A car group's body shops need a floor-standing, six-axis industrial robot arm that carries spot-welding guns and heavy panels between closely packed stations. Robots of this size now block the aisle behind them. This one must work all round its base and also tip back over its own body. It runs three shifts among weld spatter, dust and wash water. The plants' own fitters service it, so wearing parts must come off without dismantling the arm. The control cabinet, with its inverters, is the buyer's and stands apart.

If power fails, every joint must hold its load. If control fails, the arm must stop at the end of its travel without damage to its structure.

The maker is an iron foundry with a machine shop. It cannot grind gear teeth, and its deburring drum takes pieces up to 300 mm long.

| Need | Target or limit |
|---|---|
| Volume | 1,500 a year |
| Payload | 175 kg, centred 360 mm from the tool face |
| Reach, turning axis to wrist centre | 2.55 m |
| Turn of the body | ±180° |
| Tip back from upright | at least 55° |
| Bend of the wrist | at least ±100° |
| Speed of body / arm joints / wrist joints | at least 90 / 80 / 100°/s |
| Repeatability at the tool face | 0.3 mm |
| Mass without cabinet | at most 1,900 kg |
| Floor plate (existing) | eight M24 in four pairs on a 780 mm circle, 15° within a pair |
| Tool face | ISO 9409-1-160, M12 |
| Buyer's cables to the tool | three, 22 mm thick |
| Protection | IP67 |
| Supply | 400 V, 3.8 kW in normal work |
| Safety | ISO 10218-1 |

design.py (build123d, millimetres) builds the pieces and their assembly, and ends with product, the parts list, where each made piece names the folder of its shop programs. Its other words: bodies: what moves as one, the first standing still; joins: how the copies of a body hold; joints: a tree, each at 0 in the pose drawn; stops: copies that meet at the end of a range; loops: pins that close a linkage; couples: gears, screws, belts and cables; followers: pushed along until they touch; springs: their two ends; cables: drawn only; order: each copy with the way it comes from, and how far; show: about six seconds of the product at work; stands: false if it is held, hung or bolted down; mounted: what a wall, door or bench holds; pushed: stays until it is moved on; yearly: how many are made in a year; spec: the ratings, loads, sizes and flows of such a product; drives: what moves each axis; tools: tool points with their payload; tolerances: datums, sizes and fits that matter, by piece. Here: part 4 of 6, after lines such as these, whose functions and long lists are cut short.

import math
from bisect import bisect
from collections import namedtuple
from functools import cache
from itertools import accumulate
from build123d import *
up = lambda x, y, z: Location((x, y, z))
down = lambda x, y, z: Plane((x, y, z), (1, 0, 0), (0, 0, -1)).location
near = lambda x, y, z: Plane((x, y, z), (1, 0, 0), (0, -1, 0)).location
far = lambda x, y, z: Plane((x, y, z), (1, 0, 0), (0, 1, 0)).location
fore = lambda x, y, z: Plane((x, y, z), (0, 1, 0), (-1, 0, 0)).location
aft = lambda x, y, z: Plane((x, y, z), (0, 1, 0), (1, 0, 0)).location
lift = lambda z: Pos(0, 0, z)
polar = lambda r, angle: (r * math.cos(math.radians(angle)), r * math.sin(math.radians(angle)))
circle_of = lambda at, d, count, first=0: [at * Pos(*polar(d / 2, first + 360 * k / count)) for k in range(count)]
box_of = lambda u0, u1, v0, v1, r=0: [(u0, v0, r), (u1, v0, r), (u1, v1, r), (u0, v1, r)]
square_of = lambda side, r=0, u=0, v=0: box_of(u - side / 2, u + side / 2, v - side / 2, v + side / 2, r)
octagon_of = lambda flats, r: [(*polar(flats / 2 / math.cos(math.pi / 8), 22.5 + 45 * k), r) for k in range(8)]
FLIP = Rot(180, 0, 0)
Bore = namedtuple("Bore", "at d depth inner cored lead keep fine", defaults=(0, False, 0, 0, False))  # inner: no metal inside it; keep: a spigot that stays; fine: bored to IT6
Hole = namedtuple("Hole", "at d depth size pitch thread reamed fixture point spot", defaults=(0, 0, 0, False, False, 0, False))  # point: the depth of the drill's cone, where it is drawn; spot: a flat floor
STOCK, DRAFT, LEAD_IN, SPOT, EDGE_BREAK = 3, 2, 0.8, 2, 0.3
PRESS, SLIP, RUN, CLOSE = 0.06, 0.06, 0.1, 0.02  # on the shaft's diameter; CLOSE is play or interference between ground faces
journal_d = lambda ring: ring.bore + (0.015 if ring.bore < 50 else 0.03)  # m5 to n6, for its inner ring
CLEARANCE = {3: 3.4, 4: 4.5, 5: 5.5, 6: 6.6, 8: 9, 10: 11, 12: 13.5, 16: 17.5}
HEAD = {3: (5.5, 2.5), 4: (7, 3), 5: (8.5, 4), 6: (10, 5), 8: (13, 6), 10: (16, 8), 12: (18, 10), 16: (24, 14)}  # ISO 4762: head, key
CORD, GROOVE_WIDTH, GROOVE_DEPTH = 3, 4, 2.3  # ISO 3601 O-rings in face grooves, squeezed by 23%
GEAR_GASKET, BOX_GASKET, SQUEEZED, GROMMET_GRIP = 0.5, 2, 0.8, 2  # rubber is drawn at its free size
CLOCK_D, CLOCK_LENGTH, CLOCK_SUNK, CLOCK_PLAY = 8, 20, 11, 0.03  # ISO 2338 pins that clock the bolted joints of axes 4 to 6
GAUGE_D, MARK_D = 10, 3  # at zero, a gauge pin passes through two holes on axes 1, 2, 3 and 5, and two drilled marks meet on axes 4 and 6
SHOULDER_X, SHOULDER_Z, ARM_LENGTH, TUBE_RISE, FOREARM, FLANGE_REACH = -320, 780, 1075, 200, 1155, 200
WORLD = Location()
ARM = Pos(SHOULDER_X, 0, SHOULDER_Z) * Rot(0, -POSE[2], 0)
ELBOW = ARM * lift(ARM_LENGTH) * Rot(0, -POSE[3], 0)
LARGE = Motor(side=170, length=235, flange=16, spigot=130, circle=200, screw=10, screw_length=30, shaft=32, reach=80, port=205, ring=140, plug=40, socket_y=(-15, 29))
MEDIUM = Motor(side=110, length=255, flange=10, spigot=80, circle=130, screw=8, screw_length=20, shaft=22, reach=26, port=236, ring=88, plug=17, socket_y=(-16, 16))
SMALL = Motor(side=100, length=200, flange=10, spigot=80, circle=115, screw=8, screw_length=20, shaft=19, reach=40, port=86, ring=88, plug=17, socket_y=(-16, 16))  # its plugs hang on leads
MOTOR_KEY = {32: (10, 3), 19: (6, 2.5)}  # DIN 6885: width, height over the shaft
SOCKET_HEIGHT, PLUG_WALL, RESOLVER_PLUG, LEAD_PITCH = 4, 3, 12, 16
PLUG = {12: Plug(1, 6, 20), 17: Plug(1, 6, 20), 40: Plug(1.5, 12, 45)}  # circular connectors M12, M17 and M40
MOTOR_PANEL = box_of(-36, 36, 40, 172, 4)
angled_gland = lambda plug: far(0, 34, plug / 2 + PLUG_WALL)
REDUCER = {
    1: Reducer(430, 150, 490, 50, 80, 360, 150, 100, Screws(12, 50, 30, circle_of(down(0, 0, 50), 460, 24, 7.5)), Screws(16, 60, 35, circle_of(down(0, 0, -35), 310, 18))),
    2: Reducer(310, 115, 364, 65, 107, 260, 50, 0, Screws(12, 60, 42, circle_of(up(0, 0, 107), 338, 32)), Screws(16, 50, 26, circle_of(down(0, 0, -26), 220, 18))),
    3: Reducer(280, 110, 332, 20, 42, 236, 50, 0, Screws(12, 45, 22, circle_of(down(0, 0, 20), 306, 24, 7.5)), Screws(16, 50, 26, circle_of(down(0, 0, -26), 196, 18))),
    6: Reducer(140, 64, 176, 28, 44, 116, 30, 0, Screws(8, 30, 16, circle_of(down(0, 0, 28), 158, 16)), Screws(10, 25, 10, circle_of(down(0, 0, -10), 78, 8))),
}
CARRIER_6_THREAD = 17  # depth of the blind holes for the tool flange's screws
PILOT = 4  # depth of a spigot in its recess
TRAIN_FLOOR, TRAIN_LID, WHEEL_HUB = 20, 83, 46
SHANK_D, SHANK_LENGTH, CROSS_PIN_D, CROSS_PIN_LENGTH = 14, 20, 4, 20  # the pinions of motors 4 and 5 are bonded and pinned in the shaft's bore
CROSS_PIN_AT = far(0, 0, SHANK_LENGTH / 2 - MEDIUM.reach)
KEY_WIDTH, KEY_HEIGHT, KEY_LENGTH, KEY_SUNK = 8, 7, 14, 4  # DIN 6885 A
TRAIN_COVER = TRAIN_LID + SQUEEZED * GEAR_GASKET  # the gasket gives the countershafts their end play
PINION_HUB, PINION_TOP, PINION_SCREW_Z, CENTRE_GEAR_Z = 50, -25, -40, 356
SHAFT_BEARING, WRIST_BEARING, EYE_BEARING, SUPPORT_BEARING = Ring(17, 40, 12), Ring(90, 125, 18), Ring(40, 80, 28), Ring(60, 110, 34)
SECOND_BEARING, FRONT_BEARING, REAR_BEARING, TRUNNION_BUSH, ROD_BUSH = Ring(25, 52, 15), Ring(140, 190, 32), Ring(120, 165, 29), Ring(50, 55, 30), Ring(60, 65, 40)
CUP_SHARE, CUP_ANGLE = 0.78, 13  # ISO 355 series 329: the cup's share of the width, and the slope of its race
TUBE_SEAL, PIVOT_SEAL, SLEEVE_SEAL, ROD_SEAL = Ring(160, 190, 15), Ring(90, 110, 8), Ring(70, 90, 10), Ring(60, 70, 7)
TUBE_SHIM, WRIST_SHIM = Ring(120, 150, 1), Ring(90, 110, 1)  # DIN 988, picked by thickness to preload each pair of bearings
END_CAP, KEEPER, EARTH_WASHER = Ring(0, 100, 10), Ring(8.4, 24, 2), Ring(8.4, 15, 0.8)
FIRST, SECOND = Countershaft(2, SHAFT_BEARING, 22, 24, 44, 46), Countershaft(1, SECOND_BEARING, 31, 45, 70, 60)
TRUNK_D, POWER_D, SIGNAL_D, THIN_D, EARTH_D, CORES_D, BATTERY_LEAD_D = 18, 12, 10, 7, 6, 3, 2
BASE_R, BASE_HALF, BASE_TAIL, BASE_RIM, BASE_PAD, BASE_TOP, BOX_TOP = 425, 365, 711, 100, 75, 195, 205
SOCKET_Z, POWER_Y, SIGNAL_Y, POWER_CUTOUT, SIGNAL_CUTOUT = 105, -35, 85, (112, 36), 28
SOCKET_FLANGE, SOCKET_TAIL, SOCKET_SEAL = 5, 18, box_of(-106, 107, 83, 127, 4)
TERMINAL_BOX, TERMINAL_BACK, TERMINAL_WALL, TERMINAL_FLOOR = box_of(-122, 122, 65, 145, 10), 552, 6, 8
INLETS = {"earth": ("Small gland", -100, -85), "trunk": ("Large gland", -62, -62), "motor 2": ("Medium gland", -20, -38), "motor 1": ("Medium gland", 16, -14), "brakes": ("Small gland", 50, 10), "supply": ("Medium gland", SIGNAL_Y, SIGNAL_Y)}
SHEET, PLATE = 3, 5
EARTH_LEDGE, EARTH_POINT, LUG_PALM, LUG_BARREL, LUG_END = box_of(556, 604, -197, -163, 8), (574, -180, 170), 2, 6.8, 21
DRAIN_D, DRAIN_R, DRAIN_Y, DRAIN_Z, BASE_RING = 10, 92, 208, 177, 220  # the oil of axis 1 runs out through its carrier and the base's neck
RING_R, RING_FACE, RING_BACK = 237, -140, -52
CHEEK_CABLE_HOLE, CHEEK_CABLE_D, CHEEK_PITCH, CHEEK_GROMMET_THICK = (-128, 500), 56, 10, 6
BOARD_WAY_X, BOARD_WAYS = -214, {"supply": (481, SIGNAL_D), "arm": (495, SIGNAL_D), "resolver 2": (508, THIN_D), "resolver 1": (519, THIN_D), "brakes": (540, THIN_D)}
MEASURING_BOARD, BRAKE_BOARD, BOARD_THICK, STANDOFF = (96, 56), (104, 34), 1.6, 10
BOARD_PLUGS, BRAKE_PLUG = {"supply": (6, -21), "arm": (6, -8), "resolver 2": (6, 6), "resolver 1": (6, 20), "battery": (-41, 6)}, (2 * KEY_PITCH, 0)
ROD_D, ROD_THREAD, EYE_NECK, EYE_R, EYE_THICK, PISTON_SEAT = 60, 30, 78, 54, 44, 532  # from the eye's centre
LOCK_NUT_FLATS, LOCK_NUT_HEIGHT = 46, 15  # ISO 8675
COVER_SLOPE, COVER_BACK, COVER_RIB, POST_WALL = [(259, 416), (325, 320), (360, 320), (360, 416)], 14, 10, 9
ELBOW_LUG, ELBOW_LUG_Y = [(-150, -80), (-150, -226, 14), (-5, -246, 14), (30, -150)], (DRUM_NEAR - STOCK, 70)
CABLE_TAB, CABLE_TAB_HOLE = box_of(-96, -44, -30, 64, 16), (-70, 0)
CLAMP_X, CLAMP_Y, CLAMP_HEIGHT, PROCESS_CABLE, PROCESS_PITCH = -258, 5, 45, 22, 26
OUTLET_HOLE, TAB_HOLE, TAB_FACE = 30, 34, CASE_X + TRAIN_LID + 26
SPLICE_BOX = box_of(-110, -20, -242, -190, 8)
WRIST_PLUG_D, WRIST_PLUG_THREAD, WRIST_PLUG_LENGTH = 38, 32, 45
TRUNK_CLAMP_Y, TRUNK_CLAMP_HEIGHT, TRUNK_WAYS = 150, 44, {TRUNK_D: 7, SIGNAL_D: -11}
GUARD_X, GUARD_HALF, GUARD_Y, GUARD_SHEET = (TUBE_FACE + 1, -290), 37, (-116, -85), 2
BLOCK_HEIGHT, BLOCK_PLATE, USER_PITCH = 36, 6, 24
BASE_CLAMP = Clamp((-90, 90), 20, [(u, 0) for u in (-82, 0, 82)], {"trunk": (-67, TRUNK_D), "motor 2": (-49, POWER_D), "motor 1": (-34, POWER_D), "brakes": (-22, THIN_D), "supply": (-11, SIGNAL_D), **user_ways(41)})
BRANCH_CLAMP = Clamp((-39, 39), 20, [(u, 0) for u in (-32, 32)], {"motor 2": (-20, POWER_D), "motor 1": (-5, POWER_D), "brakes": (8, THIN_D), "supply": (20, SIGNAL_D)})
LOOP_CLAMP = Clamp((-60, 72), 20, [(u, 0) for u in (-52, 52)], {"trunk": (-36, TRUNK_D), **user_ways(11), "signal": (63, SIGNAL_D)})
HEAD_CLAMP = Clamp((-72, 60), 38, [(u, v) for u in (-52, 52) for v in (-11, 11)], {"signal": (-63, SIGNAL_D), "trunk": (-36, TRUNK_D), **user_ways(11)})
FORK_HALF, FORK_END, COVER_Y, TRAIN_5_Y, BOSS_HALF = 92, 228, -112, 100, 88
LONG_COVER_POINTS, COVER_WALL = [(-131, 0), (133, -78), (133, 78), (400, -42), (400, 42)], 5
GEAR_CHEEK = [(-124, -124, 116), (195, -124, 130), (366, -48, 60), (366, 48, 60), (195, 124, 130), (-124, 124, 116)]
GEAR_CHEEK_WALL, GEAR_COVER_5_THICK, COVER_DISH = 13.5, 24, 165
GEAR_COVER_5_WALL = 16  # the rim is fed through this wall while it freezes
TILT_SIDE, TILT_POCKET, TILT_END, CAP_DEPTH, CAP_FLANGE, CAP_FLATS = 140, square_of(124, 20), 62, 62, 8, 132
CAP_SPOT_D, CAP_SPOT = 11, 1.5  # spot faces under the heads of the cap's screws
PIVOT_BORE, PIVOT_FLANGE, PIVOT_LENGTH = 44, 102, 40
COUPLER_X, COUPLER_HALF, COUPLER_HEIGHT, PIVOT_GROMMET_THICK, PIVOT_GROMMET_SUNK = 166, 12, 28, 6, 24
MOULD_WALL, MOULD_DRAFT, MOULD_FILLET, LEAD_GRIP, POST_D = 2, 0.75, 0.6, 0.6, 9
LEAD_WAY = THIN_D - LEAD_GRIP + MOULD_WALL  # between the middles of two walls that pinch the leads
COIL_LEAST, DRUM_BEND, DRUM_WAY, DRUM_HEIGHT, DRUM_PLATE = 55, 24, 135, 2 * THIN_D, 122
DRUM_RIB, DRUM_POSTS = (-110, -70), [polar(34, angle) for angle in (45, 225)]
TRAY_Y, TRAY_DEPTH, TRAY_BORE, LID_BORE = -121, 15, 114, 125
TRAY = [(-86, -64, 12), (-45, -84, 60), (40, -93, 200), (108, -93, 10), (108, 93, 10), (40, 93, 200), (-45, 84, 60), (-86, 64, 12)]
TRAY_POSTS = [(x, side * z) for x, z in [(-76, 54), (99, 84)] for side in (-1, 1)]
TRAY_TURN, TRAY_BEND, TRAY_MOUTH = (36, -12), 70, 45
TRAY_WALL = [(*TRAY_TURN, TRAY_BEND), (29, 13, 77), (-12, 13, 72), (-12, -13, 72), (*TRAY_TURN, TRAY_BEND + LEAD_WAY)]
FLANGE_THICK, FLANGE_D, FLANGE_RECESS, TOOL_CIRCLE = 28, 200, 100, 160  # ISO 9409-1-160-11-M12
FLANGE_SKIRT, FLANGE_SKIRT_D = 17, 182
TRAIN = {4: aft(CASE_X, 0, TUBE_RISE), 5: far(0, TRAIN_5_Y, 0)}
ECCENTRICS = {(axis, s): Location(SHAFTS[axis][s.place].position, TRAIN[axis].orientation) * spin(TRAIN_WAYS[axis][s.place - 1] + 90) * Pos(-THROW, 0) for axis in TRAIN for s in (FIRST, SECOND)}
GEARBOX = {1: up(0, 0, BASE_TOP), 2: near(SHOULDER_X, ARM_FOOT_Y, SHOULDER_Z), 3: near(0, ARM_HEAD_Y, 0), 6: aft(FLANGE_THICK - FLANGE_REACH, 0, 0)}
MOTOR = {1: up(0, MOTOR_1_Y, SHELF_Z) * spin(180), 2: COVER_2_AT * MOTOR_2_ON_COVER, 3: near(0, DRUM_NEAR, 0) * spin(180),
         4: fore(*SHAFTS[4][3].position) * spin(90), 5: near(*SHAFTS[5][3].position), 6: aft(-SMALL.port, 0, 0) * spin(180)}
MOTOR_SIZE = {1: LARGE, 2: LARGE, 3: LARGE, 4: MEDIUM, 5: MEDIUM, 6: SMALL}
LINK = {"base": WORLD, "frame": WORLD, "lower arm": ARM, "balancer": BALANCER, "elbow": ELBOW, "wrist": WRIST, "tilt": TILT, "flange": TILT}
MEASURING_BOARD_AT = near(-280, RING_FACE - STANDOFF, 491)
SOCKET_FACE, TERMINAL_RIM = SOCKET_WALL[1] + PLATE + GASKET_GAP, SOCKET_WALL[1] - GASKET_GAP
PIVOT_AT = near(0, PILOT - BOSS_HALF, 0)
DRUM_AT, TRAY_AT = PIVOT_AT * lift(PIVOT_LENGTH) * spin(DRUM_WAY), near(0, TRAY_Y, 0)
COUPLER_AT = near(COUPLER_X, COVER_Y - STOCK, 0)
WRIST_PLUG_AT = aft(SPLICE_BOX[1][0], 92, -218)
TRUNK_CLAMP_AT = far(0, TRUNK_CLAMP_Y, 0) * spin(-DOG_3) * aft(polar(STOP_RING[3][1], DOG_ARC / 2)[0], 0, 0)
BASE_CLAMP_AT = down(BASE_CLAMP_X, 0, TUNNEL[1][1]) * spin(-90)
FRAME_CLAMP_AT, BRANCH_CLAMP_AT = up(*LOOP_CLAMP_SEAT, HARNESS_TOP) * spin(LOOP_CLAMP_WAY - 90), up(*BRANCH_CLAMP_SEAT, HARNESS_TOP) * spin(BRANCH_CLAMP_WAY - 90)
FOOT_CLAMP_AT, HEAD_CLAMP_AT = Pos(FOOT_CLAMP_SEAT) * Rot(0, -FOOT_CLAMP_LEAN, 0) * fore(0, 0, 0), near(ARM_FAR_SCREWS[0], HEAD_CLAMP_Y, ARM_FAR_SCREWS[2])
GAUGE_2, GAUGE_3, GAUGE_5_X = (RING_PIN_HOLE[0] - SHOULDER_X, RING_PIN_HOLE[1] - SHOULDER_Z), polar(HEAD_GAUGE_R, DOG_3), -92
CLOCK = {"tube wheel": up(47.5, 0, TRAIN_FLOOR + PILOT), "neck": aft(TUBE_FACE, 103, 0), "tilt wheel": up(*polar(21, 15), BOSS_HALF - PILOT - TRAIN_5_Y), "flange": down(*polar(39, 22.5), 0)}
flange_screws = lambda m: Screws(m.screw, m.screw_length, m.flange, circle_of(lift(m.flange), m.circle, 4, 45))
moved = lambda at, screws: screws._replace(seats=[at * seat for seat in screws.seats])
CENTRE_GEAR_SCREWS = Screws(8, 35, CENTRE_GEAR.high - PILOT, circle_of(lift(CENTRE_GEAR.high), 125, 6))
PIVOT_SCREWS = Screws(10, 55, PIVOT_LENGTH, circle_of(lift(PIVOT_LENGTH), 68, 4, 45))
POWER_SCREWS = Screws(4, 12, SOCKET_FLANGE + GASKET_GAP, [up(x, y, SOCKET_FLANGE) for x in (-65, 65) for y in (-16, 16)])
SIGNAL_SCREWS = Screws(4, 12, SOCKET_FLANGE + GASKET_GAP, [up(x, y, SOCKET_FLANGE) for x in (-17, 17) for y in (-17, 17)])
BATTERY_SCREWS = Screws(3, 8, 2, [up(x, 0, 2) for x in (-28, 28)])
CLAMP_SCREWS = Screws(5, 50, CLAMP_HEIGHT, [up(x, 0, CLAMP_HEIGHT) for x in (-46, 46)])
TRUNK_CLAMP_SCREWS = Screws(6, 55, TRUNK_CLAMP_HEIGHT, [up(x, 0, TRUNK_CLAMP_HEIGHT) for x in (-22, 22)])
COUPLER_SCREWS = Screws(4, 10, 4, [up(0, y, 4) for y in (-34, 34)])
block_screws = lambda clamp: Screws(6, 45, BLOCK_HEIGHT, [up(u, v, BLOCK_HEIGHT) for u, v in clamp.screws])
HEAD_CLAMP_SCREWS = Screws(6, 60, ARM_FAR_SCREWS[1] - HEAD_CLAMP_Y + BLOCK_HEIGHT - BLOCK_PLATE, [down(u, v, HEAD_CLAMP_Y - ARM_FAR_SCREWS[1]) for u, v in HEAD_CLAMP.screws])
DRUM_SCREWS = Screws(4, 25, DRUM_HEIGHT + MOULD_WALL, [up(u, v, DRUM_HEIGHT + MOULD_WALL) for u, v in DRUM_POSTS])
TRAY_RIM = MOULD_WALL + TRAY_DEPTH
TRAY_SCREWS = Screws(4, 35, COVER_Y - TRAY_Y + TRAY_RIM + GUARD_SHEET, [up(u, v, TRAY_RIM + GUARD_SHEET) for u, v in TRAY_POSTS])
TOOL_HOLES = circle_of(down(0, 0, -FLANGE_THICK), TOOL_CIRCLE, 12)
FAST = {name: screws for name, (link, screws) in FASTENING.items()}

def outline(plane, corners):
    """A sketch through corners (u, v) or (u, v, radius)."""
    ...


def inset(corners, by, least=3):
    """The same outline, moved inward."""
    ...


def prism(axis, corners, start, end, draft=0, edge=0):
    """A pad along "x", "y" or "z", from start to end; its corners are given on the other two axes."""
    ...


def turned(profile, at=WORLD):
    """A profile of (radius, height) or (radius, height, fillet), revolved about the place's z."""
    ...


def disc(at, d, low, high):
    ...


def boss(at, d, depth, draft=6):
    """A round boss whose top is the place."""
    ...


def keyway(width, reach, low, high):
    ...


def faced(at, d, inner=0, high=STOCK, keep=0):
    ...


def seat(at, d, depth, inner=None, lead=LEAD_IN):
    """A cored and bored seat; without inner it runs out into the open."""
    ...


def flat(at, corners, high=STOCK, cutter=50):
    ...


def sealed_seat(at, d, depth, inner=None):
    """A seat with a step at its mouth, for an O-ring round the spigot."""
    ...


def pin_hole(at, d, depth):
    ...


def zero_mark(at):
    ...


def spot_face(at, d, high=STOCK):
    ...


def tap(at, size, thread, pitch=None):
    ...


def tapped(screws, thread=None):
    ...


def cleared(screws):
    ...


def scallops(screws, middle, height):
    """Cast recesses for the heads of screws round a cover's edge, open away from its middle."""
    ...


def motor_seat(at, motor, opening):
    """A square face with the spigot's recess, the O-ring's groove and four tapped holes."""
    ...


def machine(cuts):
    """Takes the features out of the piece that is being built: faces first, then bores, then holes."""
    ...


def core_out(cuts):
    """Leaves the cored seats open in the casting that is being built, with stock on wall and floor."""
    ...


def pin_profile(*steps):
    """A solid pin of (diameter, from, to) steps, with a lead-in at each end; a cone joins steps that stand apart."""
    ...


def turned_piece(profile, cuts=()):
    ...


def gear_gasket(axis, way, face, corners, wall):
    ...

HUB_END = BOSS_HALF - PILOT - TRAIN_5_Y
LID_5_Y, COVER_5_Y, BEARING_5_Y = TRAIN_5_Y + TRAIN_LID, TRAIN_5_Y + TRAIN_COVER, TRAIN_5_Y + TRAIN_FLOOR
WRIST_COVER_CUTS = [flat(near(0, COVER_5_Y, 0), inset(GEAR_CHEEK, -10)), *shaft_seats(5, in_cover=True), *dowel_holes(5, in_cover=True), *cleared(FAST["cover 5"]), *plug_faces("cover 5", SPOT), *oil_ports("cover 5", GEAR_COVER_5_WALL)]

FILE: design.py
@cache
def wrist_gear_cover_casting():
    with BuildPart() as cover:
        add(prism("y", GEAR_CHEEK, COVER_5_Y - STOCK, LID_5_Y + GEAR_COVER_5_THICK, DRAFT, 12))
        add(prism("y", inset(GEAR_CHEEK, GEAR_CHEEK_WALL + 2), COVER_5_Y - STOCK, LID_5_Y + GEAR_COVER_5_THICK - GEAR_COVER_5_WALL, 10, 3), mode=Mode.SUBTRACT)
        add(boss(near(0, LID_5_Y + GEAR_COVER_5_THICK - 2, 0), COVER_DISH, 3, 30), mode=Mode.SUBTRACT)
        add([boss(ECCENTRICS[5, s] * lift(TRAIN_COVER - STOCK) * FLIP, s.eccentric + 2 * POST_WALL, 18, 10) for s in (FIRST, SECOND)])
        add(scallops(FAST["cover 5"], (60, LID_5_Y + FAST["cover 5"].grip, 0), 15), mode=Mode.SUBTRACT)
    return cover.part


def make_wrist_gasket():
    return gear_gasket(5, "y", LID_5_Y, GEAR_CHEEK, GEAR_CHEEK_WALL)


def make_wrist_gear_cover():
    """Closes the oil bath of axis 5."""
    with BuildPart() as cover:
        add(wrist_gear_cover_casting())
        machine(WRIST_COVER_CUTS)
    return cover.part


TILT_FACE = GEARBOX[6] * lift(REDUCER[6].high) * FLIP
TILT_BOSSES = [near(0, -BOSS_HALF, 0), far(0, BOSS_HALF, 0)]
TILT_CUTS = [
    faced(TILT_FACE, REDUCER[6].flange + 6, 130), *sealed_seat(TILT_FACE, REDUCER[6].body, REDUCER[6].length - REDUCER[6].high + 1, 36),
    flat(aft(TILT_END, 0, 0), square_of(TILT_SIDE + 20)), *motor_seat(MOTOR[6], SMALL, 36),
    *[cut for at in TILT_BOSSES for cut in (faced(at, 120), seat(at, journal_d(WRIST_BEARING) + SLIP, PILOT, 0))],
    *tapped(FAST["case 6"], 30), *tapped(FAST["cap"]), *tapped(FAST["tilt wheel"]), *tapped(FAST["pivot"]),
    pin_hole(TRAIN[5] * CLOCK["tilt wheel"], CLOCK_D, CLOCK_SUNK), pin_hole(near(GAUGE_5_X, -73, 0), GAUGE_D, 8), zero_mark(up(TILT_FACE.position.X + 5, 0, REDUCER[6].flange / 2)),
]


@cache
def tilt_housing_casting():
    front = TILT_FACE.position.X
    with BuildPart() as housing:
        add(turned([(0, STOCK), (REDUCER[6].flange / 2, STOCK), (REDUCER[6].flange / 2, -27), (73, -27), (73, -44), (0, -44)], TILT_FACE))
        add(prism("x", square_of(TILT_SIDE, 14), TILT_END + STOCK, front + 34, edge=10))
        add([boss(at * lift(STOCK), 110, 26, 3) for at in TILT_BOSSES])
        add([prism("x", TILT_POCKET, TILT_END + 5, MOTOR[6].position.X + STOCK), disc(MOTOR[6], 40, -30, 5), disc(TILT_BOSSES[0], PIVOT_BORE + 2, -35, 5)], mode=Mode.SUBTRACT)
        core_out(TILT_CUTS)
    return housing.part


def make_tilt_housing():
    with BuildPart() as housing:
        add(tilt_housing_casting())
        machine(TILT_CUTS)
    return housing.part


CAP_CUTS = [flat(fore(TILT_END, 0, 0), square_of(TILT_SIDE + 20)), *[spot_face(at, CAP_SPOT_D, CAP_SPOT) for at in FAST["cap"].seats], *cleared(FAST["cap"])]


@cache
def motor_cap_casting():
    with BuildPart() as cap:
        add(prism("x", square_of(TILT_SIDE, 14), TILT_END - STOCK, TILT_END + CAP_FLANGE + CAP_SPOT, DRAFT))
        add(prism("x", octagon_of(CAP_FLATS, 24), TILT_END, TILT_END + CAP_DEPTH, DRAFT, 10))
        add(prism("x", octagon_of(CAP_FLATS - 2 * COVER_WALL, 19), TILT_END - STOCK, TILT_END + CAP_DEPTH - COVER_WALL, DRAFT, 5), mode=Mode.SUBTRACT)
    return cap.part


def make_motor_cap():
    with BuildPart() as cap:
        add(motor_cap_casting())
        machine(CAP_CUTS)
    return cap.part


PIVOT_SHOULDER = TRAIN_FLOOR - HUB_END + WRIST_SHIM.width
PIVOT_PROFILE = [(PIVOT_BORE / 2, 0), (44, 0), (journal_d(WRIST_BEARING) / 2, 1.5), (journal_d(WRIST_BEARING) / 2, PIVOT_SHOULDER), (PIVOT_FLANGE / 2, PIVOT_SHOULDER), (PIVOT_FLANGE / 2, PIVOT_LENGTH), (PIVOT_BORE / 2 + 2, PIVOT_LENGTH), (PIVOT_BORE / 2, PIVOT_LENGTH - 2)]
PIVOT_CUTS = [*cleared(PIVOT_SCREWS), *tapped(moved(PIVOT_AT.inverse(), FAST["drum"]))]
FLANGE_PROFILE = [(20, -REDUCER[6].output_screws.grip), (48, -REDUCER[6].output_screws.grip), (48, 8 - FLANGE_THICK),
                  (FLANGE_RECESS / 2, 8 - FLANGE_THICK), (FLANGE_RECESS / 2, 1 - FLANGE_THICK), (FLANGE_RECESS / 2 + 1, -FLANGE_THICK), (FLANGE_D / 2 - 1, -FLANGE_THICK), (FLANGE_D / 2, 1 - FLANGE_THICK),
                  (FLANGE_D / 2, -4), (FLANGE_SKIRT_D / 2, -2), (FLANGE_SKIRT_D / 2, FLANGE_SKIRT), (72, FLANGE_SKIRT), (72, PILOT), (REDUCER[6].carrier / 2, PILOT), (REDUCER[6].carrier / 2, 0), (20, 0)]
FLANGE_CUTS = [*cleared(REDUCER[6].output_screws), *[tap(at, 12, 22) for at in TOOL_HOLES[1:]], Hole(TOOL_HOLES[0], 12, FLANGE_THICK + FLANGE_SKIRT + 1, reamed=True),
               Hole(CLOCK["flange"] * FLIP, CLOCK_D, REDUCER[6].output_screws.grip + 1, reamed=True), zero_mark(far(0, FLANGE_SKIRT_D / 2, FLANGE_SKIRT - 5))]


def make_cable_pivot():
    return turned_piece(PIVOT_PROFILE, PIVOT_CUTS)


def make_pivot_grommet():
    """Holds the leads of motor 6 in the pivot's bore, where they begin their bend into the drum"""
    with BuildPart() as grommet:
        with BuildSketch():
            Circle((PIVOT_BORE + GROMMET_GRIP) / 2)
            with GridLocations(1, LEAD_PITCH, 1, 2):
                Circle(THIN_D / 2, mode=Mode.SUBTRACT)
        extrude(amount=PIVOT_GROMMET_THICK)
    return grommet.part


def thin_wall(at, circles, start, end, height):
    """A moulded wall with round ends. It runs anticlockwise round circles (u, v, radius) like a belt, from an angle on the first to an angle on the last."""
    leaves = lambda a, b: math.degrees(math.atan2(b[1] - a[1], b[0] - a[0]) - math.acos((a[2] - b[2]) / math.dist(a[:2], b[:2])))
    angles = [start, *map(leaves, circles, circles[1:]), end]
    with BuildPart() as wall:
        with BuildSketch():
            with BuildLine():
                arcs = [CenterArc((u, v), r, first, (last - first) % 360) for (u, v, r), first, last in zip(circles, angles, angles[1:])]
                for a, b in zip(arcs, arcs[1:]):
                    if (a @ 1 - b @ 0).length > 0.01:
                        Line(a @ 1, b @ 0)
                offset(amount=MOULD_WALL / 2)
            make_face()
        extrude(amount=height, taper=MOULD_DRAFT)
    return at * wall.part


def roots(piece, *levels):
    """The edges where walls and posts rise from a floor."""
    return [edge for level in levels for face in piece.faces().filter_by(Plane.XY).filter_by_position(Axis.Z, level, level) for wire in face.inner_wires() for edge in wire.edges()]


def make_lead_drum():
    """Turns with the pivot. The leads come out between the two ends of its wall, which pinch them"""
    r, hub = COIL_LEAST - LEAD_WAY / 2, COIL_LEAST - DRUM_BEND
    with BuildPart() as drum:
        add(disc(WORLD, DRUM_PLATE, DRUM_HEIGHT, DRUM_HEIGHT + MOULD_WALL))
        add(thin_wall(lift(DRUM_HEIGHT), [(hub, 0, r - hub), (0, 0, r), (LEAD_WAY, 0, r)], DRUM_RIB[0], 0, -DRUM_HEIGHT))
        add(thin_wall(lift(DRUM_HEIGHT), [(hub, 0, r - hub + LEAD_WAY)], *DRUM_RIB, -DRUM_HEIGHT))
        add([boss(down(u, v, 0), POST_D, DRUM_HEIGHT, MOULD_DRAFT) for u, v in DRUM_POSTS])
        fillet(roots(drum, DRUM_HEIGHT), MOULD_FILLET)
        add([boss(at, CLEARANCE[DRUM_SCREWS.size], DRUM_SCREWS.grip, MOULD_DRAFT) for at in DRUM_SCREWS.seats], mode=Mode.SUBTRACT)
    return drum.part


def make_lead_tray():
    """Stands on the wrist's cheek. The leads leave it where the two ends of its wall overlap and pinch them"""
    with BuildPart() as tray:
        extrude(outline(Plane.XY, TRAY), MOULD_WALL)
        add(thin_wall(lift(MOULD_WALL), TRAY_WALL, -90, TRAY_MOUTH - 90, TRAY_DEPTH))
        posts = [(way(u, v, 0), height) for way, height in [(up, TRAY_RIM), (down, COVER_Y - TRAY_Y)] for u, v in TRAY_POSTS]  # the upper ones carry the lid, the lower stand on the cheek's milled land
        add([boss(at * lift(height), POST_D, height, MOULD_DRAFT) for at, height in posts])
        fillet(roots(tray, 0, MOULD_WALL), MOULD_FILLET)
        add([boss(at * FLIP, CLEARANCE[TRAY_SCREWS.size], height, MOULD_DRAFT) for at, height in posts], mode=Mode.SUBTRACT)
        add(disc(WORLD, TRAY_BORE, 0, MOULD_WALL), mode=Mode.SUBTRACT)
    return tray.part


LID_HOLES = [Hole(lift(TRAY_RIM + GUARD_SHEET), LID_BORE, GUARD_SHEET), *cleared(TRAY_SCREWS)]


def make_tray_lid():
    with BuildPart() as lid:
        extrude(outline(Plane.XY.offset(TRAY_RIM), TRAY), GUARD_SHEET)
        machine(LID_HOLES)
    return lid.part


def make_tool_flange():
    return turned_piece(FLANGE_PROFILE, FLANGE_CUTS)


# ---------------------------------------------------------------- Bought: servomotors, with brake and resolver

# Socket 0 takes power and brake, socket 1 resolver and thermistor; their threads differ, so that the plugs can't be crossed
sockets = lambda m: [aft(m.side / 2 + SOCKET_HEIGHT, y, m.port) for y in m.socket_y if m is not SMALL]
socket_threads = lambda m, places: [Hole(at, d, PLUG[d].thread + 1, d, PLUG[d].pitch, PLUG[d].thread + 1) for at, d in zip(places, 2 * (m.plug, RESOLVER_PLUG))]
LEAD_EXITS = [aft(SMALL.side / 2, side * LEAD_PITCH / 2, SMALL.port) for side in (-1, 1)]
COUPLER_SOCKETS = [face(way * COUPLER_HALF, y, COUPLER_HEIGHT / 2) for face, way in [(aft, 1), (fore, -1)] for y in SMALL.socket_y]
# Rooms inside a motor, as shares of its side and length: radius, from, to
MOTOR_ROOMS = dict(front_bearing=(0.22, 0.01, 0.07), stator=(0.43, 0.1, 0.58), brake=(0.36, 0.61, 0.74), rear_bearing=(0.22, 0.76, 0.82), resolver=(0.26, 0.86, 0.94))


def room(m, name):
    r, low, high = MOTOR_ROOMS[name]
    return round(r * m.side), round(low * m.length), round(low * m.length) + round((high - low) * m.length)


def motor_housing(m):
    half, lid = m.side / 2, m.length - round(0.16 * m.side)
    notch = m.circle / math.sqrt(8) - HEAD[m.screw][0] / 2 - 3
    with BuildPart() as housing:
        extrude(outline(Plane.XY, square_of(m.side, 0.12 * m.side)), lid)
        with BuildSketch(Plane.XY.offset(m.flange)):
            with GridLocations(2 * notch + half, 2 * notch + half, 2, 2):
                RectangleRounded(half, half, 9)
            with PolarLocations(half, 4):
                with GridLocations(1, 1.5 * notch, 1, 2):
                    Rectangle(4, 3)
        extrude(amount=lid, mode=Mode.SUBTRACT)
        add(prism("z", octagon_of(m.side + 6 * (m is LARGE), 8), lid, m.length, edge=4))
        add(disc(WORLD, m.spigot - SLIP, -PILOT, 0))
        if m is not SMALL:
            high = m.plug / 2 + 4
            wide = high - m.socket_y[0]
            add(prism("x", box_of(-wide, wide, m.port - high, m.port + high, 4), half - 10, half + SOCKET_HEIGHT))
        if m is LARGE:
            add([prism("y", MOTOR_PANEL, side * (half - 1), side * (half + 2)) for side in (-1, 1)])
        add([disc(WORLD, 2 * r, low, high) for r, low, high in (room(m, name) for name in MOTOR_ROOMS)], mode=Mode.SUBTRACT)
        add(disc(WORLD, m.shaft + 1, -PILOT, room(m, "resolver")[2] + 2), mode=Mode.SUBTRACT)
        machine(cleared(flange_screws(m)) + [Hole(*hole[:3]) for hole in socket_threads(m, sockets(m))])
    return housing.part


def motor_ring(m, name):
    """Stator, brake, resolver or bearing: a ring that fills its room round the rotor."""
    r, low, high = room(m, name)
    bore = {"stator": m.side / 2 + 2, "front_bearing": m.shaft + SLIP}.get(name, m.shaft + 1)
    return turned_piece(box_of(bore / 2, r, low, high))


def motor_rotor(m):
    _, low, high = room(m, "stator")
    with BuildPart() as rotor:
        add([disc(WORLD, m.shaft, -m.reach, room(m, "resolver")[2]), disc(WORLD, m.side / 2, low + 0.1, high - 0.1)])
        if m is MEDIUM:
            machine([Bore(down(0, 0, -m.reach), SHANK_D, SHANK_LENGTH + 1, lead=LEAD_IN), Hole(CROSS_PIN_AT * lift(m.shaft / 2), CROSS_PIN_D, m.shaft)])
        else:
            width, height = MOTOR_KEY[m.shaft]
            add(keyway(width, m.shaft / 2 + height, 3 - m.reach, -0.4 * m.reach))
    return rotor.part


def make_motor(m):
    """The parts of one servomotor."""
    return dict(housing=motor_housing(m), rotor=motor_rotor(m), bearing=motor_ring(m, "front_bearing"), **{name: motor_ring(m, name) for name in ("stator", "brake", "resolver")})


def make_motor_plug(thread):
    r, (_, inside, length) = thread / 2, PLUG[thread]
    return turned_piece([(0, -inside), (r, -inside), (r, 0), (r + PLUG_WALL, 0), (r + PLUG_WALL, 0.4 * length), (r + 1, 0.45 * length), (r + 1, 0.7 * length), (0.7 * r, 0.8 * length), (0.7 * r, length), (0, length)])


def make_angled_plug(thread):
    side = thread + 2 * PLUG_WALL
    with BuildPart() as plug:
        add([disc(WORLD, thread, -PLUG[thread].thread, 0), prism("z", square_of(side, 3), 0, side, edge=2), disc(angled_gland(thread), side - 4, -30, 0)])
    return plug.part


def make_lead_coupler():
    """Two pairs of sockets, back to back, where the leads of motor 6 meet the wrist's cables"""
    with BuildPart() as coupler:
        add([prism("z", box_of(-8, 8, -39, 39, 3), 0, COUPLER_SCREWS.grip), prism("z", box_of(-COUPLER_HALF, COUPLER_HALF, -29, 29, 1), 0, COUPLER_HEIGHT)])
        machine(cleared(COUPLER_SCREWS) + [Hole(*hole[:3]) for hole in socket_threads(SMALL, COUPLER_SOCKETS)])
    return coupler.part


# ---------------------------------------------------------------- Bought: cycloidal reducers

# Layers of a reducer, as shares of its length
LAYERS = dict(front=(0.12, 0.28), disc=(0.3, 0.43), second_disc=(0.45, 0.58), rear=(0.6, 0.76), planets=(0.78, 0.9), lid=(0.92, 1))
layer = lambda r, name: [share * r.length for share in LAYERS[name]]
crank_circle = lambda r: (r.carrier + r.sun) / 2
crank_d = lambda r: round((r.carrier - r.sun) / 7)
carrier_threads = lambda r: tapped(r.output_screws, CARRIER_6_THREAD if r is REDUCER[6] else None)
INPUT_1_TOP = CENTRE_GEAR_Z + PILOT - BASE_TOP
INPUT_1_THREADS = tapped(moved(lift(CENTRE_GEAR_Z - BASE_TOP), CENTRE_GEAR_SCREWS))


def reducer_case(r):
    """The ring of pins is drawn as a plain bore, and the input side, which is open to the oil, as closed"""
    inner, race, outer = r.carrier / 2 + 0.5, (r.carrier + r.body) / 4 + SLIP / 2, (r.body - SLIP) / 2
    races = [point for name in ("front", "rear") for low, high in [layer(r, name)] for point in [(inner, low - 0.05), (race, low - 0.05), (race, high + 0.05), (inner, high + 0.05)]]
    lid, hub = layer(r, "lid")[0], r.sun / 2 + SLIP / 2
    return turned_piece([(inner, PILOT + 2), *races, (inner, lid), (hub, lid), (hub, r.length), (outer - 1, r.length), (outer, r.length - 1), (outer, r.high),
                         (r.flange / 2, r.high), (r.flange / 2, r.low), (outer, r.low), (outer, PILOT + 3), (outer - 1, PILOT + 2)], cleared(r.case_screws))

def reducer_carrier(r):
    front, rear = layer(r, "front")[1], layer(r, "rear")
    with BuildPart() as carrier:
        add([disc(WORLD, r.carrier - SLIP, 0, front), disc(WORLD, r.carrier - SLIP, *rear)])
        add([disc(at, 1.6 * crank_d(r), front, rear[0]) for at in circle_of(WORLD, crank_circle(r), 3, 60)])
        add([disc(at, crank_d(r), *rear) for at in circle_of(WORLD, crank_circle(r), 3)], mode=Mode.SUBTRACT)
        add(disc(WORLD, r.sun + SLIP, front, r.length), mode=Mode.SUBTRACT)
        if r.hollow:
            add([disc(WORLD, r.hollow, 0, r.length), disc(Pos(0, DRAIN_R), DRAIN_D, 0, r.length)], mode=Mode.SUBTRACT)
        if r is REDUCER[6]:
            machine([Hole(CLOCK["flange"], CLOCK_D + CLOCK_PLAY, CLOCK_SUNK + 1)])
        add([disc(hole.at, hole.size, -hole.thread, 0) for hole in carrier_threads(r)], mode=Mode.SUBTRACT)
    return carrier.part


def reducer_disc(r, lobes=29):
    low, high = layer(r, "disc")
    wave, step = r.carrier / 100, 90 / lobes
    mean = r.carrier / 2 - wave
    with BuildPart() as lobed:
        with BuildSketch(Plane.XY.offset(low)):
            with BuildLine():
                for k in range(2 * lobes):
                    ThreePointArc(polar(mean, 2 * k * step), polar(mean + wave * (-1) ** k, (2 * k + 1) * step), polar(mean, (2 * k + 2) * step))
            make_face()
            Circle(r.sun / 2 + 2, mode=Mode.SUBTRACT)
            with PolarLocations(crank_circle(r) / 2, 6):
                Circle(0.9 * crank_d(r), mode=Mode.SUBTRACT)
        extrude(amount=high - low)
    return lobed.part


def reducer_crank(r):
    journal, cam, planet = crank_d(r) / 2, 0.9 * crank_d(r), (r.carrier - r.sun) / 4 - 0.5
    low, high, (under, over) = layer(r, "disc")[0], layer(r, "second_disc")[1], layer(r, "planets")
    return turned_piece([(0, low), (cam, low), (cam, high), (journal, high), (journal, under), (planet, under), (planet, over), (0, over)])


def reducer_input(r, motor):
    low = layer(r, "front")[1] + 0.1
    with BuildPart() as sun:
        add(disc(WORLD, r.sun - SLIP, low, INPUT_1_TOP if r.hollow else r.length))
        add(disc(WORLD, r.sun + 4, layer(r, "planets")[1] + 0.3, layer(r, "lid")[0] - 0.1))
        add(disc(WORLD, r.hollow or motor.shaft, low, 2 * r.length), mode=Mode.SUBTRACT)
        if r.hollow:
            machine(INPUT_1_THREADS)
        else:
            width, height = MOTOR_KEY[motor.shaft]
            add(keyway(width, motor.shaft / 2 + height + 0.3, low, r.length), mode=Mode.SUBTRACT)
    return sun.part


def make_reducer(axis):
    """The parts of one reducer."""
    r = REDUCER[axis]
    bearing = turned_piece(box_of((r.carrier - SLIP) / 2, (r.carrier + r.body) / 4, *layer(r, "front")))
    return dict(case=reducer_case(r), carrier=reducer_carrier(r), bearing=bearing, disc=reducer_disc(r), crank=reducer_crank(r), input=reducer_input(r, MOTOR_SIZE[axis]))


# ---------------------------------------------------------------- Bought: standard parts


def make_bearing(size):
    """Ball and spherical bearings are drawn alike: an inner ring with the band that its rollers sweep, and an outer ring"""
    r, h, w = size.bore / 2, (size.outer - size.bore) / 2, size.width
    inner = [(r, 0), (r + 0.28 * h, 0), (r + 0.28 * h, 0.2 * w), (r + 0.8 * h, 0.2 * w), (r + 0.8 * h, 0.8 * w), (r + 0.28 * h, 0.8 * w), (r + 0.28 * h, w), (r, w)]
    lip, race, low, high = r + 0.7 * h, r + 0.8 * h + 0.03, 0.2 * w - 0.03, 0.8 * w + 0.03
    return dict(inner=turned_piece(inner), outer=turned_piece([(lip, 0), (r + h, 0), (r + h, w), (lip, w), (lip, high), (race, high), (race, low), (lip, low)]))


def make_taper_bearing(size):
    """It comes apart: the cone keeps the rollers, drawn as the band that they sweep, and leaves the cup toward -z"""
    r, h, w = size.bore / 2, (size.outer - size.bore) / 2, size.width
    mouth, race = (1 - CUP_SHARE) * w, lambda z, gap=0: (r + 0.62 * h + (w - z) * math.tan(math.radians(CUP_ANGLE)) - gap, z)
    cone = [(r, 0), (r + 0.5 * h, 0), (r + 0.5 * h, mouth), race(mouth, 0.01), race(0.9 * w, 0.01), (r + 0.28 * h, 0.9 * w), (r + 0.28 * h, w), (r, w)]
    return dict(inner=turned_piece(cone), outer=turned_piece([race(mouth), (r + h, mouth), (r + h, w), race(w)]))


def make_roller_bearing(size):
    """Type NJ comes apart: the outer ring keeps the rollers, drawn as the band that they sweep, and the inner ring has one rib, at z = 0"""
    r, h, w = size.bore / 2, (size.outer - size.bore) / 2, size.width
    race, rib, lip = r + 0.23 * h, r + 0.36 * h, r + 0.7 * h
    inner = [(r, 0), (rib, 0), (rib, 0.2 * w - 0.03), (race, 0.2 * w - 0.03), (race, 0.85 * w), (race - 0.5, w), (r, w)]
    outer = [(lip, 0), (r + h, 0), (r + h, w), (lip, w), (lip, 0.8 * w), (race + 0.02, 0.8 * w), (race + 0.02, 0.2 * w), (lip, 0.2 * w)]
    return dict(inner=turned_piece(inner), outer=turned_piece(outer))


def make_seal(size):
    """A lip seal; its air side is z = 0."""
    r, h = size.bore / 2, (size.outer - size.bore) / 2
    section = [(0.93, 0), (1, 0.1), (1, 1), (0.75, 1), (0.75, 0.28), (0.3, 0.28), (0.33, 0.9), (0.2, 0.95), (0, 0.76), (0, 0.68), (0.2, 0.28), (0.2, 0)]
    return turned_piece([(r + a * h, b * size.width) for a, b in section])


def make_rod_seal():
    """A wiper in a steel case; its lip points out of the guide, to -z."""
    r, outer, w = ROD_SEAL.bore / 2 - RUN / 2, ROD_SEAL.outer / 2, ROD_SEAL.width
    return turned_piece([(r, -3), (r + 1, -3), (r + 2.5, 0), (outer, 0), (outer, w - 0.5), (outer - 0.5, w), (r + 1, w), (r + 1, 1), (r, -2)])


def make_rod_bush():
    return turned_piece(box_of(ROD_BUSH.bore / 2, ROD_BUSH.outer / 2, 0, ROD_BUSH.width))


def make_circlip(clip):
    r = clip.groove / 2
    with BuildPart() as ring:
        with BuildSketch():
            Circle(r)
            with Locations((0.2 * clip.wide, 0)):
                Circle(r - 0.8 * clip.wide, mode=Mode.SUBTRACT)
            with Locations([polar(r - clip.lug / 2 - 0.5, side * 12) for side in (-1, 1)]):
                Circle(clip.lug / 2)
                Circle(1.5, mode=Mode.SUBTRACT)
            Rectangle(r, 0.25 * r, align=(Align.MIN, Align.CENTER), mode=Mode.SUBTRACT)
        extrude(amount=clip.thick)
    return ring.part


def make_trunnion_bush():
    return turned_piece(box_of(TRUNNION_BUSH.bore / 2, (TRUNNION_BUSH.outer + PRESS) / 2, 0, TRUNNION_BUSH.width))


def make_washer(size):
    return turned_piece(box_of(size.bore / 2 + RUN, size.outer / 2, 0, size.width))


def make_end_cap():
    """Keeps the oil of axis 5 from the tilt wheel's bore and screws."""
    r, w = END_CAP.outer / 2 + 0.15, END_CAP.width
    return turned_piece([(0, 0), (r, 0), (r, 1 - w), (r - 1, -w), (r - 2.5, -w), (r - 2.5, -2), (0, -2)])


def make_dowel(d, length):
    return turned_piece(pin_profile((d, 0, length)))


def make_lock_nut():
    with BuildPart() as nut:
        with BuildSketch():
            RegularPolygon(LOCK_NUT_FLATS / 2, 6, major_radius=False)
            Circle(ROD_THREAD / 2, mode=Mode.SUBTRACT)
        extrude(amount=LOCK_NUT_HEIGHT)
    return nut.part


def make_outlet_grommet():
    bore, neck = PROCESS_CABLE / 2, OUTLET_HOLE / 2
    return turned_piece([(bore, 3, 1), (neck + 3, 3, 2), (neck + 3, 0), (neck, 0), (neck, -SHEET), (neck + 3, -SHEET), (neck + 3, -SHEET - 3, 2), (bore, -SHEET - 3, 1)])


def make_earth_lug():
    with BuildPart() as lug:
        extrude(outline(Plane.XY, [(-6.25, -6.25, 6), (13, -6.25, 3), (13, 6.25, 3), (-6.25, 6.25, 6)]), LUG_PALM)
        add(disc(aft(LUG_END, 0, LUG_BARREL / 2 + 0.1), LUG_BARREL, -10, 0))
        add(disc(WORLD, 8.4, 0, LUG_PALM), mode=Mode.SUBTRACT)
    return lug.part


def make_o_ring(bore):
    with BuildPart() as ring:
        Torus((bore + CORD) / 2, CORD / 2)
    return ring.part


def make_key():
    with BuildPart() as key:
        with BuildSketch():
            SlotOverall(KEY_LENGTH, KEY_WIDTH)
        extrude(amount=KEY_HEIGHT)
    return key.part


def socket_head(profile, top, flats, depth):
    with BuildPart() as screw:
        revolve(outline(Plane.XZ, profile), Axis.Z)
        with BuildSketch(Plane.XY.offset(top)):
            RegularPolygon(flats / 2, 6, major_radius=False)
        extrude(amount=-depth, mode=Mode.SUBTRACT)
    return screw.part


def make_screw(size, length):
    (head, flats), r = HEAD[size], size / 2
    return socket_head([(0, -length), (r - 0.5, -length), (r, 0.5 - length), (r, 0), (head / 2, 0), (head / 2, 0.9 * size), (0.44 * head, size), (0, size)], size, flats, 0.55 * size)


def make_set_screw(size):
    r = size / 2
    return socket_head([(0, -size), (r - 0.5, -size), (r, 0.5 - size), (r, 0), (0, 0)], 0, r, 0.4 * size)


def make_oil_plug():
    return socket_head([(0, -12), (8, -12), (8, 0), (10.5, 0), (10.5, 3), (0, 3)], 3, 8, 7.5)


def make_standoff():
    with BuildPart() as standoff:
        with BuildSketch():
            RegularPolygon(2.75, 6, major_radius=False)
        extrude(amount=STANDOFF)
        add(disc(WORLD, 3, -6, 0))
        add(disc(WORLD, 3, STANDOFF - 6, STANDOFF), mode=Mode.SUBTRACT)
    return standoff.part


def make_battery():
    with BuildPart() as battery:
        add([prism("z", box_of(-33, 33, -6, 6, 3), 0, BATTERY_SCREWS.grip), prism("z", box_of(-23, 23, -11, 11, 4), 0, 24, edge=3)])
        machine(cleared(BATTERY_SCREWS))
    return battery.part


def make_power_socket():
    """A heavy-duty rectangular socket, size 24 B."""
    w, h = (side / 2 - 0.5 for side in POWER_CUTOUT)
    with BuildPart() as socket:
        add([prism("z", box_of(-71, 71, -22, 22, 4), 0, SOCKET_FLANGE), prism("z", box_of(-w, w, -h, h, 3), -SOCKET_TAIL, 28)])
        add(prism("z", box_of(3 - w, w - 3, 3 - h, h - 3, 2), 14, 28), mode=Mode.SUBTRACT)
        machine(cleared(POWER_SCREWS))
    return socket.part


def make_signal_socket():
    with BuildPart() as socket:
        add([prism("z", square_of(44, 4), 0, SOCKET_FLANGE), disc(WORLD, SIGNAL_CUTOUT - 1, -SOCKET_TAIL, 24)])
        add([disc(WORLD, SIGNAL_CUTOUT - 7, 12, 24), keyway(3, 12, 12, 24)], mode=Mode.SUBTRACT)
        machine(cleared(SIGNAL_SCREWS))
    return socket.part


def make_gland(gland):
    """Body, seal and dome nut are drawn as one"""
    r, bore, h = gland.flats / 2, gland.bore / 2, gland.height
    with BuildPart() as body:
        revolve(outline(Plane.XZ, [(bore, -gland.thread), (gland.d / 2, -gland.thread), (gland.d / 2, 0), (r - 0.5, 0), (r - 0.5, 0.8 * h), (bore + 1, h), (bore, h)]), Axis.Z)
        with BuildSketch(Plane.XY, Plane.XY.offset(0.35 * h)):
            RegularPolygon(r, 6, major_radius=False)
        extrude(amount=0.25 * h)
        add(disc(WORLD, gland.bore, 0, h), mode=Mode.SUBTRACT)
    return body.part


WRIST_SOCKET = Hole(WRIST_PLUG_AT, WRIST_PLUG_THREAD, 12, WRIST_PLUG_THREAD, 1.5, 12)


def make_splice_box():
    with BuildPart() as box:
        add(prism("y", SPLICE_BOX, ELBOW_LUG_Y[1], ELBOW_LUG_Y[1] + FAST["splice box"].grip, edge=3))
        machine([*cleared(FAST["splice box"]), Hole(*WRIST_SOCKET[:3])])
    return box.part


def make_wrist_plug():
    r, shell = WRIST_PLUG_THREAD / 2, WRIST_PLUG_D / 2
    return turned_piece([(0, -10), (r, -10), (r, 0), (shell, 0), (shell, 18), (r, 20), (r, WRIST_PLUG_LENGTH - 10), (TRUNK_D / 2 + 3, WRIST_PLUG_LENGTH), (0, WRIST_PLUG_LENGTH)])


def make_trunk_clamp():
    with BuildPart() as clamp:
        add(prism("y", box_of(-29, 29, 0, TRUNK_CLAMP_HEIGHT, 2), -10, 10))
        machine(cleared(TRUNK_CLAMP_SCREWS) + [Hole(near(u, -10, TRUNK_CLAMP_HEIGHT / 2), d, 20) for d, u in TRUNK_WAYS.items()])
    return clamp.part


def make_cable_clamp():
    with BuildPart() as clamp:
        add(prism("y", box_of(-56, 56, 0, CLAMP_HEIGHT, 3), -15, 15))
        machine(cleared(CLAMP_SCREWS) + [Hole(near(k * PROCESS_PITCH, -15, CLAMP_HEIGHT / 2), PROCESS_CABLE, 30) for k in (-1, 0, 1)])
    return clamp.part


HEAD_CLAMP_THREADS = tapped(HEAD_CLAMP_SCREWS, BLOCK_PLATE)


def make_block(clamp, holes=None):
    """A split clamp between steel plates. The cables hold its halves 1 apart, so that the screws squeeze them; it is drawn shut, and as one"""
    with BuildPart() as block:
        add(prism("y", box_of(*clamp.ends, 0, BLOCK_HEIGHT, 2), -clamp.width / 2, clamp.width / 2))
        machine((holes or cleared(block_screws(clamp))) + [Hole(near(u, -clamp.width / 2, BLOCK_HEIGHT / 2), d, clamp.width) for u, d in clamp.ways.values()])
    return block.part


def make_head_clamp():
    """It is screwed from behind, into its cover plate"""
    return make_block(HEAD_CLAMP, [Hole(at, CLEARANCE[6], HEAD_CLAMP_SCREWS.grip) for at in HEAD_CLAMP_SCREWS.seats] + HEAD_CLAMP_THREADS)


# ---------------------------------------------------------------- Cables

PAINTED, BLACK_SHEATH = "#8f4022 plastic", "black rubber"
COIL_R, COIL_Z, SOCKET_BACK, SHEATH_END = 267, (155, 224), SOCKET_FACE - SOCKET_TAIL, TAB_FACE + 17
STRIPPED_X = TERMINAL_BACK + TERMINAL_FLOOR + 4
# Each cable of axis 1: its place in the sleeve, the heights of its corners under and over it, and its lead into the frame's clamp
SLEEVE_WAYS = {"trunk": (-14, -25, 39, 468, 31), "motor 2": (18, -26, 68, 464, 19), "motor 1": (28, -15, 74, 461, 42), "brakes": (34, -4, 61, 466, 58), "supply": (29, 6, 72, 471, 46),
               0: (16, 19, 87, 481, 49), 1: (-5, 9, 21, 460, 44), 2: (4, -13, 25, 489, 32)}
# The loop of axis 2: its middle corner, and its leads from the two clamps. The clock spring of axis 5: its corners' radii, 45 degrees apart, and its lead from the drum
LOOP_2, LOOP_2_LEAD = (-350, 662), (154, 37)
LOOP_5, LOOP_5_LEAD = [69, 91, 106, 94, 81, 69, 70, 67, 77, 98, 115, 101, 90, 78, 77, 88], 21
POWER, RESOLVER = 0, 1


def cable(d, finish, *legs, bend=8):
    """A cable along corners that are rounded to so many diameters, or as far as there is room. A leg is a link and the corners that lie on it."""
    links, points = zip(*[(link, (LINK[link] * Pos(point)).position) for link, *corners in legs for point in corners])
    spans = [b - a for a, b in zip(points, points[1:])]
    turns = [1e-6] + [math.tan(math.radians(a.get_angle(b)) / 2) + 1e-6 for a, b in zip(spans, spans[1:])] + [1e-6]
    room = [span.length / (a + b) for span, a, b in zip(spans, turns, turns[1:])]
    through = []
    for k, (link, point) in enumerate(zip(links, points)):
        reach = turns[k] * min(bend * d, *room[max(k - 1, 0):k + 1])
        for side, span in [(-1, spans[max(k - 1, 0)]), (1, spans[min(k, len(spans) - 1)])]:
            at = point + span.normalized() * side * reach
            if not through or (at - through[-1][1]).length > 2:
                through.append([link, at, span.normalized()])
    return {"d": d, "finish": finish, "through": through}


def clamped(clamp, at, name, before, after):
    """A cable's straight run through a clamp, from a corner before it to one after it; both count along the block's y."""
    face = math.copysign(clamp.width / 2, before)
    return [(at * Pos(clamp.ways[name][0], y, BLOCK_HEIGHT / 2)).position for y in (before, face, -face, after)]


def over_axis_1(name, before, after):
    """From the clamp in the base's tunnel, up the sleeve, to a clamp on the frame. Between the two it lies loose and greased, and that whole length takes the twist of axis 1"""
    clamp, at = (BRANCH_CLAMP, BRANCH_CLAMP_AT) if name in BRANCH_CLAMP.ways else (LOOP_CLAMP, FRAME_CLAMP_AT)
    u, v, low, high, lead = SLEEVE_WAYS[name]
    return ("base", *clamped(BASE_CLAMP, BASE_CLAMP_AT, name, before, -50), (u, v, low), (u, v, 170)), ("frame", (u, v, 375), (u, v, high), *clamped(clamp, at, name, -lead, after))


def from_inlet(name, after):
    """A sheath begins just inside its gland."""
    return ("base", *[(x, INLETS[name][1], SOCKET_Z) for x in (STRIPPED_X, TERMINAL_BACK - 35, 470)]), *over_axis_1(name, 55, after)


def socket_cores(name):
    """The cores between a socket's contacts and their sheath, drawn as one strand"""
    _, gland, contacts = INLETS[name]
    return "base", *[(x, y, SOCKET_Z) for x, y in [(SOCKET_BACK, contacts), (SOCKET_BACK - 13, contacts), (STRIPPED_X + 13, gland), (STRIPPED_X, gland)]]


def through_cheek(u, v, inside=-55, outside=-185):
    return [(CHEEK_CABLE_HOLE[0] + u * CHEEK_PITCH, y, CHEEK_CABLE_HOLE[1] + v * CHEEK_PITCH) for y in (inside, outside)]


def to_plug(gland, lead):
    """The last corner before a plug, and the plug's gland."""
    return (gland * lift(lead)).position, gland.position


def to_motor(axis, socket, lead):
    hole = socket_threads(MOTOR_SIZE[axis], sockets(MOTOR_SIZE[axis]))[socket]
    return to_plug(MOTOR[axis] * hole.at * (angled_gland(hole.d) if axis == 4 else lift(PLUG[hole.d].length)), lead)


def to_coupler(socket, lead):
    return to_plug(COUPLER_AT * COUPLER_SOCKETS[socket] * lift(PLUG[SMALL.plug].length), lead)


def to_boards(name, lead):
    """A sheath ends just past the boards' grommet."""
    return to_plug(far(BOARD_WAY_X, RING_FACE + 2, BOARD_WAYS[name][0]), lead)


def board_cores(name):
    """The cores between a sheath's end and its plug on the measuring board, drawn as one strand"""
    return cable(CORES_D, "grey plastic", ("frame", *to_boards(name, -31)[::-1], *to_plug(MEASURING_BOARD_AT * up(*BOARD_PLUGS[name], BOARD_THICK), 19)), bend=4)


def up_the_arm(name):
    """The free loop of axis 2 runs from the frame's clamp, round the balancer's eye, to the clamp in the arm's foot; from there the cable lies still as far as the clamp before the head"""
    (x, z), head = LOOP_2, clamped(HEAD_CLAMP, HEAD_CLAMP_AT, name, -70, 45)
    foot = clamped(LOOP_CLAMP, FOOT_CLAMP_AT, name, LOOP_2_LEAD[1], head[0].X - 110)
    return ("frame", (x, foot[0].Y + 5, z)), ("lower arm", *foot, (head[0].X, 225, 560), *head)


def over_axis_3(d, x, z, loop, past):
    """A trunk leaves the arm's head along axis 3, which only twists its free loop, and comes back to the clamp on the elbow."""
    held = [(TRUNK_CLAMP_AT * Pos(TRUNK_WAYS[d], y, TRUNK_CLAMP_HEIGHT / 2)).position for y in (loop - TRUNK_CLAMP_Y, 12, -12, past - TRUNK_CLAMP_Y)]
    return ("lower arm", (x, 233, z)), ("elbow", (ELBOW.inverse() * ARM * Pos(x, loop, z)).position, *held)


def lead_coil(k):
    """A lead of motor 6: out of the pivot, through the drum's pinch, round the clock spring, and through the tray's pinch to the coupler"""
    v, high, r = (2 * k - 1) * LEAD_PITCH / 2, (k + 0.5) * THIN_D, TRAY_BEND + LEAD_WAY / 2
    way = math.atan2(-v, COIL_LEAST - DRUM_BEND) - math.asin(DRUM_BEND / math.hypot(v, COIL_LEAST - DRUM_BEND))
    drum = [(0, v, -PIVOT_GROMMET_SUNK - 12), (0, v, high), ((-DRUM_BEND - v) / math.tan(way), -DRUM_BEND, high), (COIL_LEAST, -DRUM_BEND, high), (COIL_LEAST, 0, high), (COIL_LEAST, LOOP_5_LEAD, high)]
    tail = [Vector(TRAY_TURN) + Vector(polar(r / math.cos(math.radians(b - a) / 2), (a + b) / 2 - 90)) for a, b in [(0, TRAY_MOUTH), *[[(TRAY_MOUTH, 72)], [(TRAY_MOUTH, 90), (90, 90)]][k]]]
    coil = [polar(reach, 45 * n - 90) for n, reach in enumerate(LOOP_5)] + [(TRAY_TURN[0] - 10, TRAY_TURN[1] - r)] + [(point.X, point.Y) for point in tail]
    y = (DRUM_AT * lift(high)).position.Y
    return cable(THIN_D, BLACK_SHEATH, ("tilt", *to_plug(MOTOR[6] * LEAD_EXITS[k], 15)[::-1], *[(DRUM_AT * Pos(point)).position for point in drum]),
                 ("wrist", *[(x, y, z) for x, z in coil], *to_coupler(2 + k, (18, 24)[k])), bend=14)


def to_wrist(u, v, loop):
    """Out of the sheath, round into the hollow axis 4, where it twists, and out under the guard."""
    y, z = CABLE_TAB_HOLE[0] + 4 * u, CABLE_TAB_HOLE[1] + 4 * v
    return ("elbow", (SHEATH_END, y, z), (loop, y, z), (loop, 9 * u, TUBE_RISE - 9 * v)), ("wrist", (FOREARM - 280 - 12 * u, 9 * u, -9 * v), (FOREARM - 405 - 12 * u, 4.5 * u - 99.5, -4 * v))
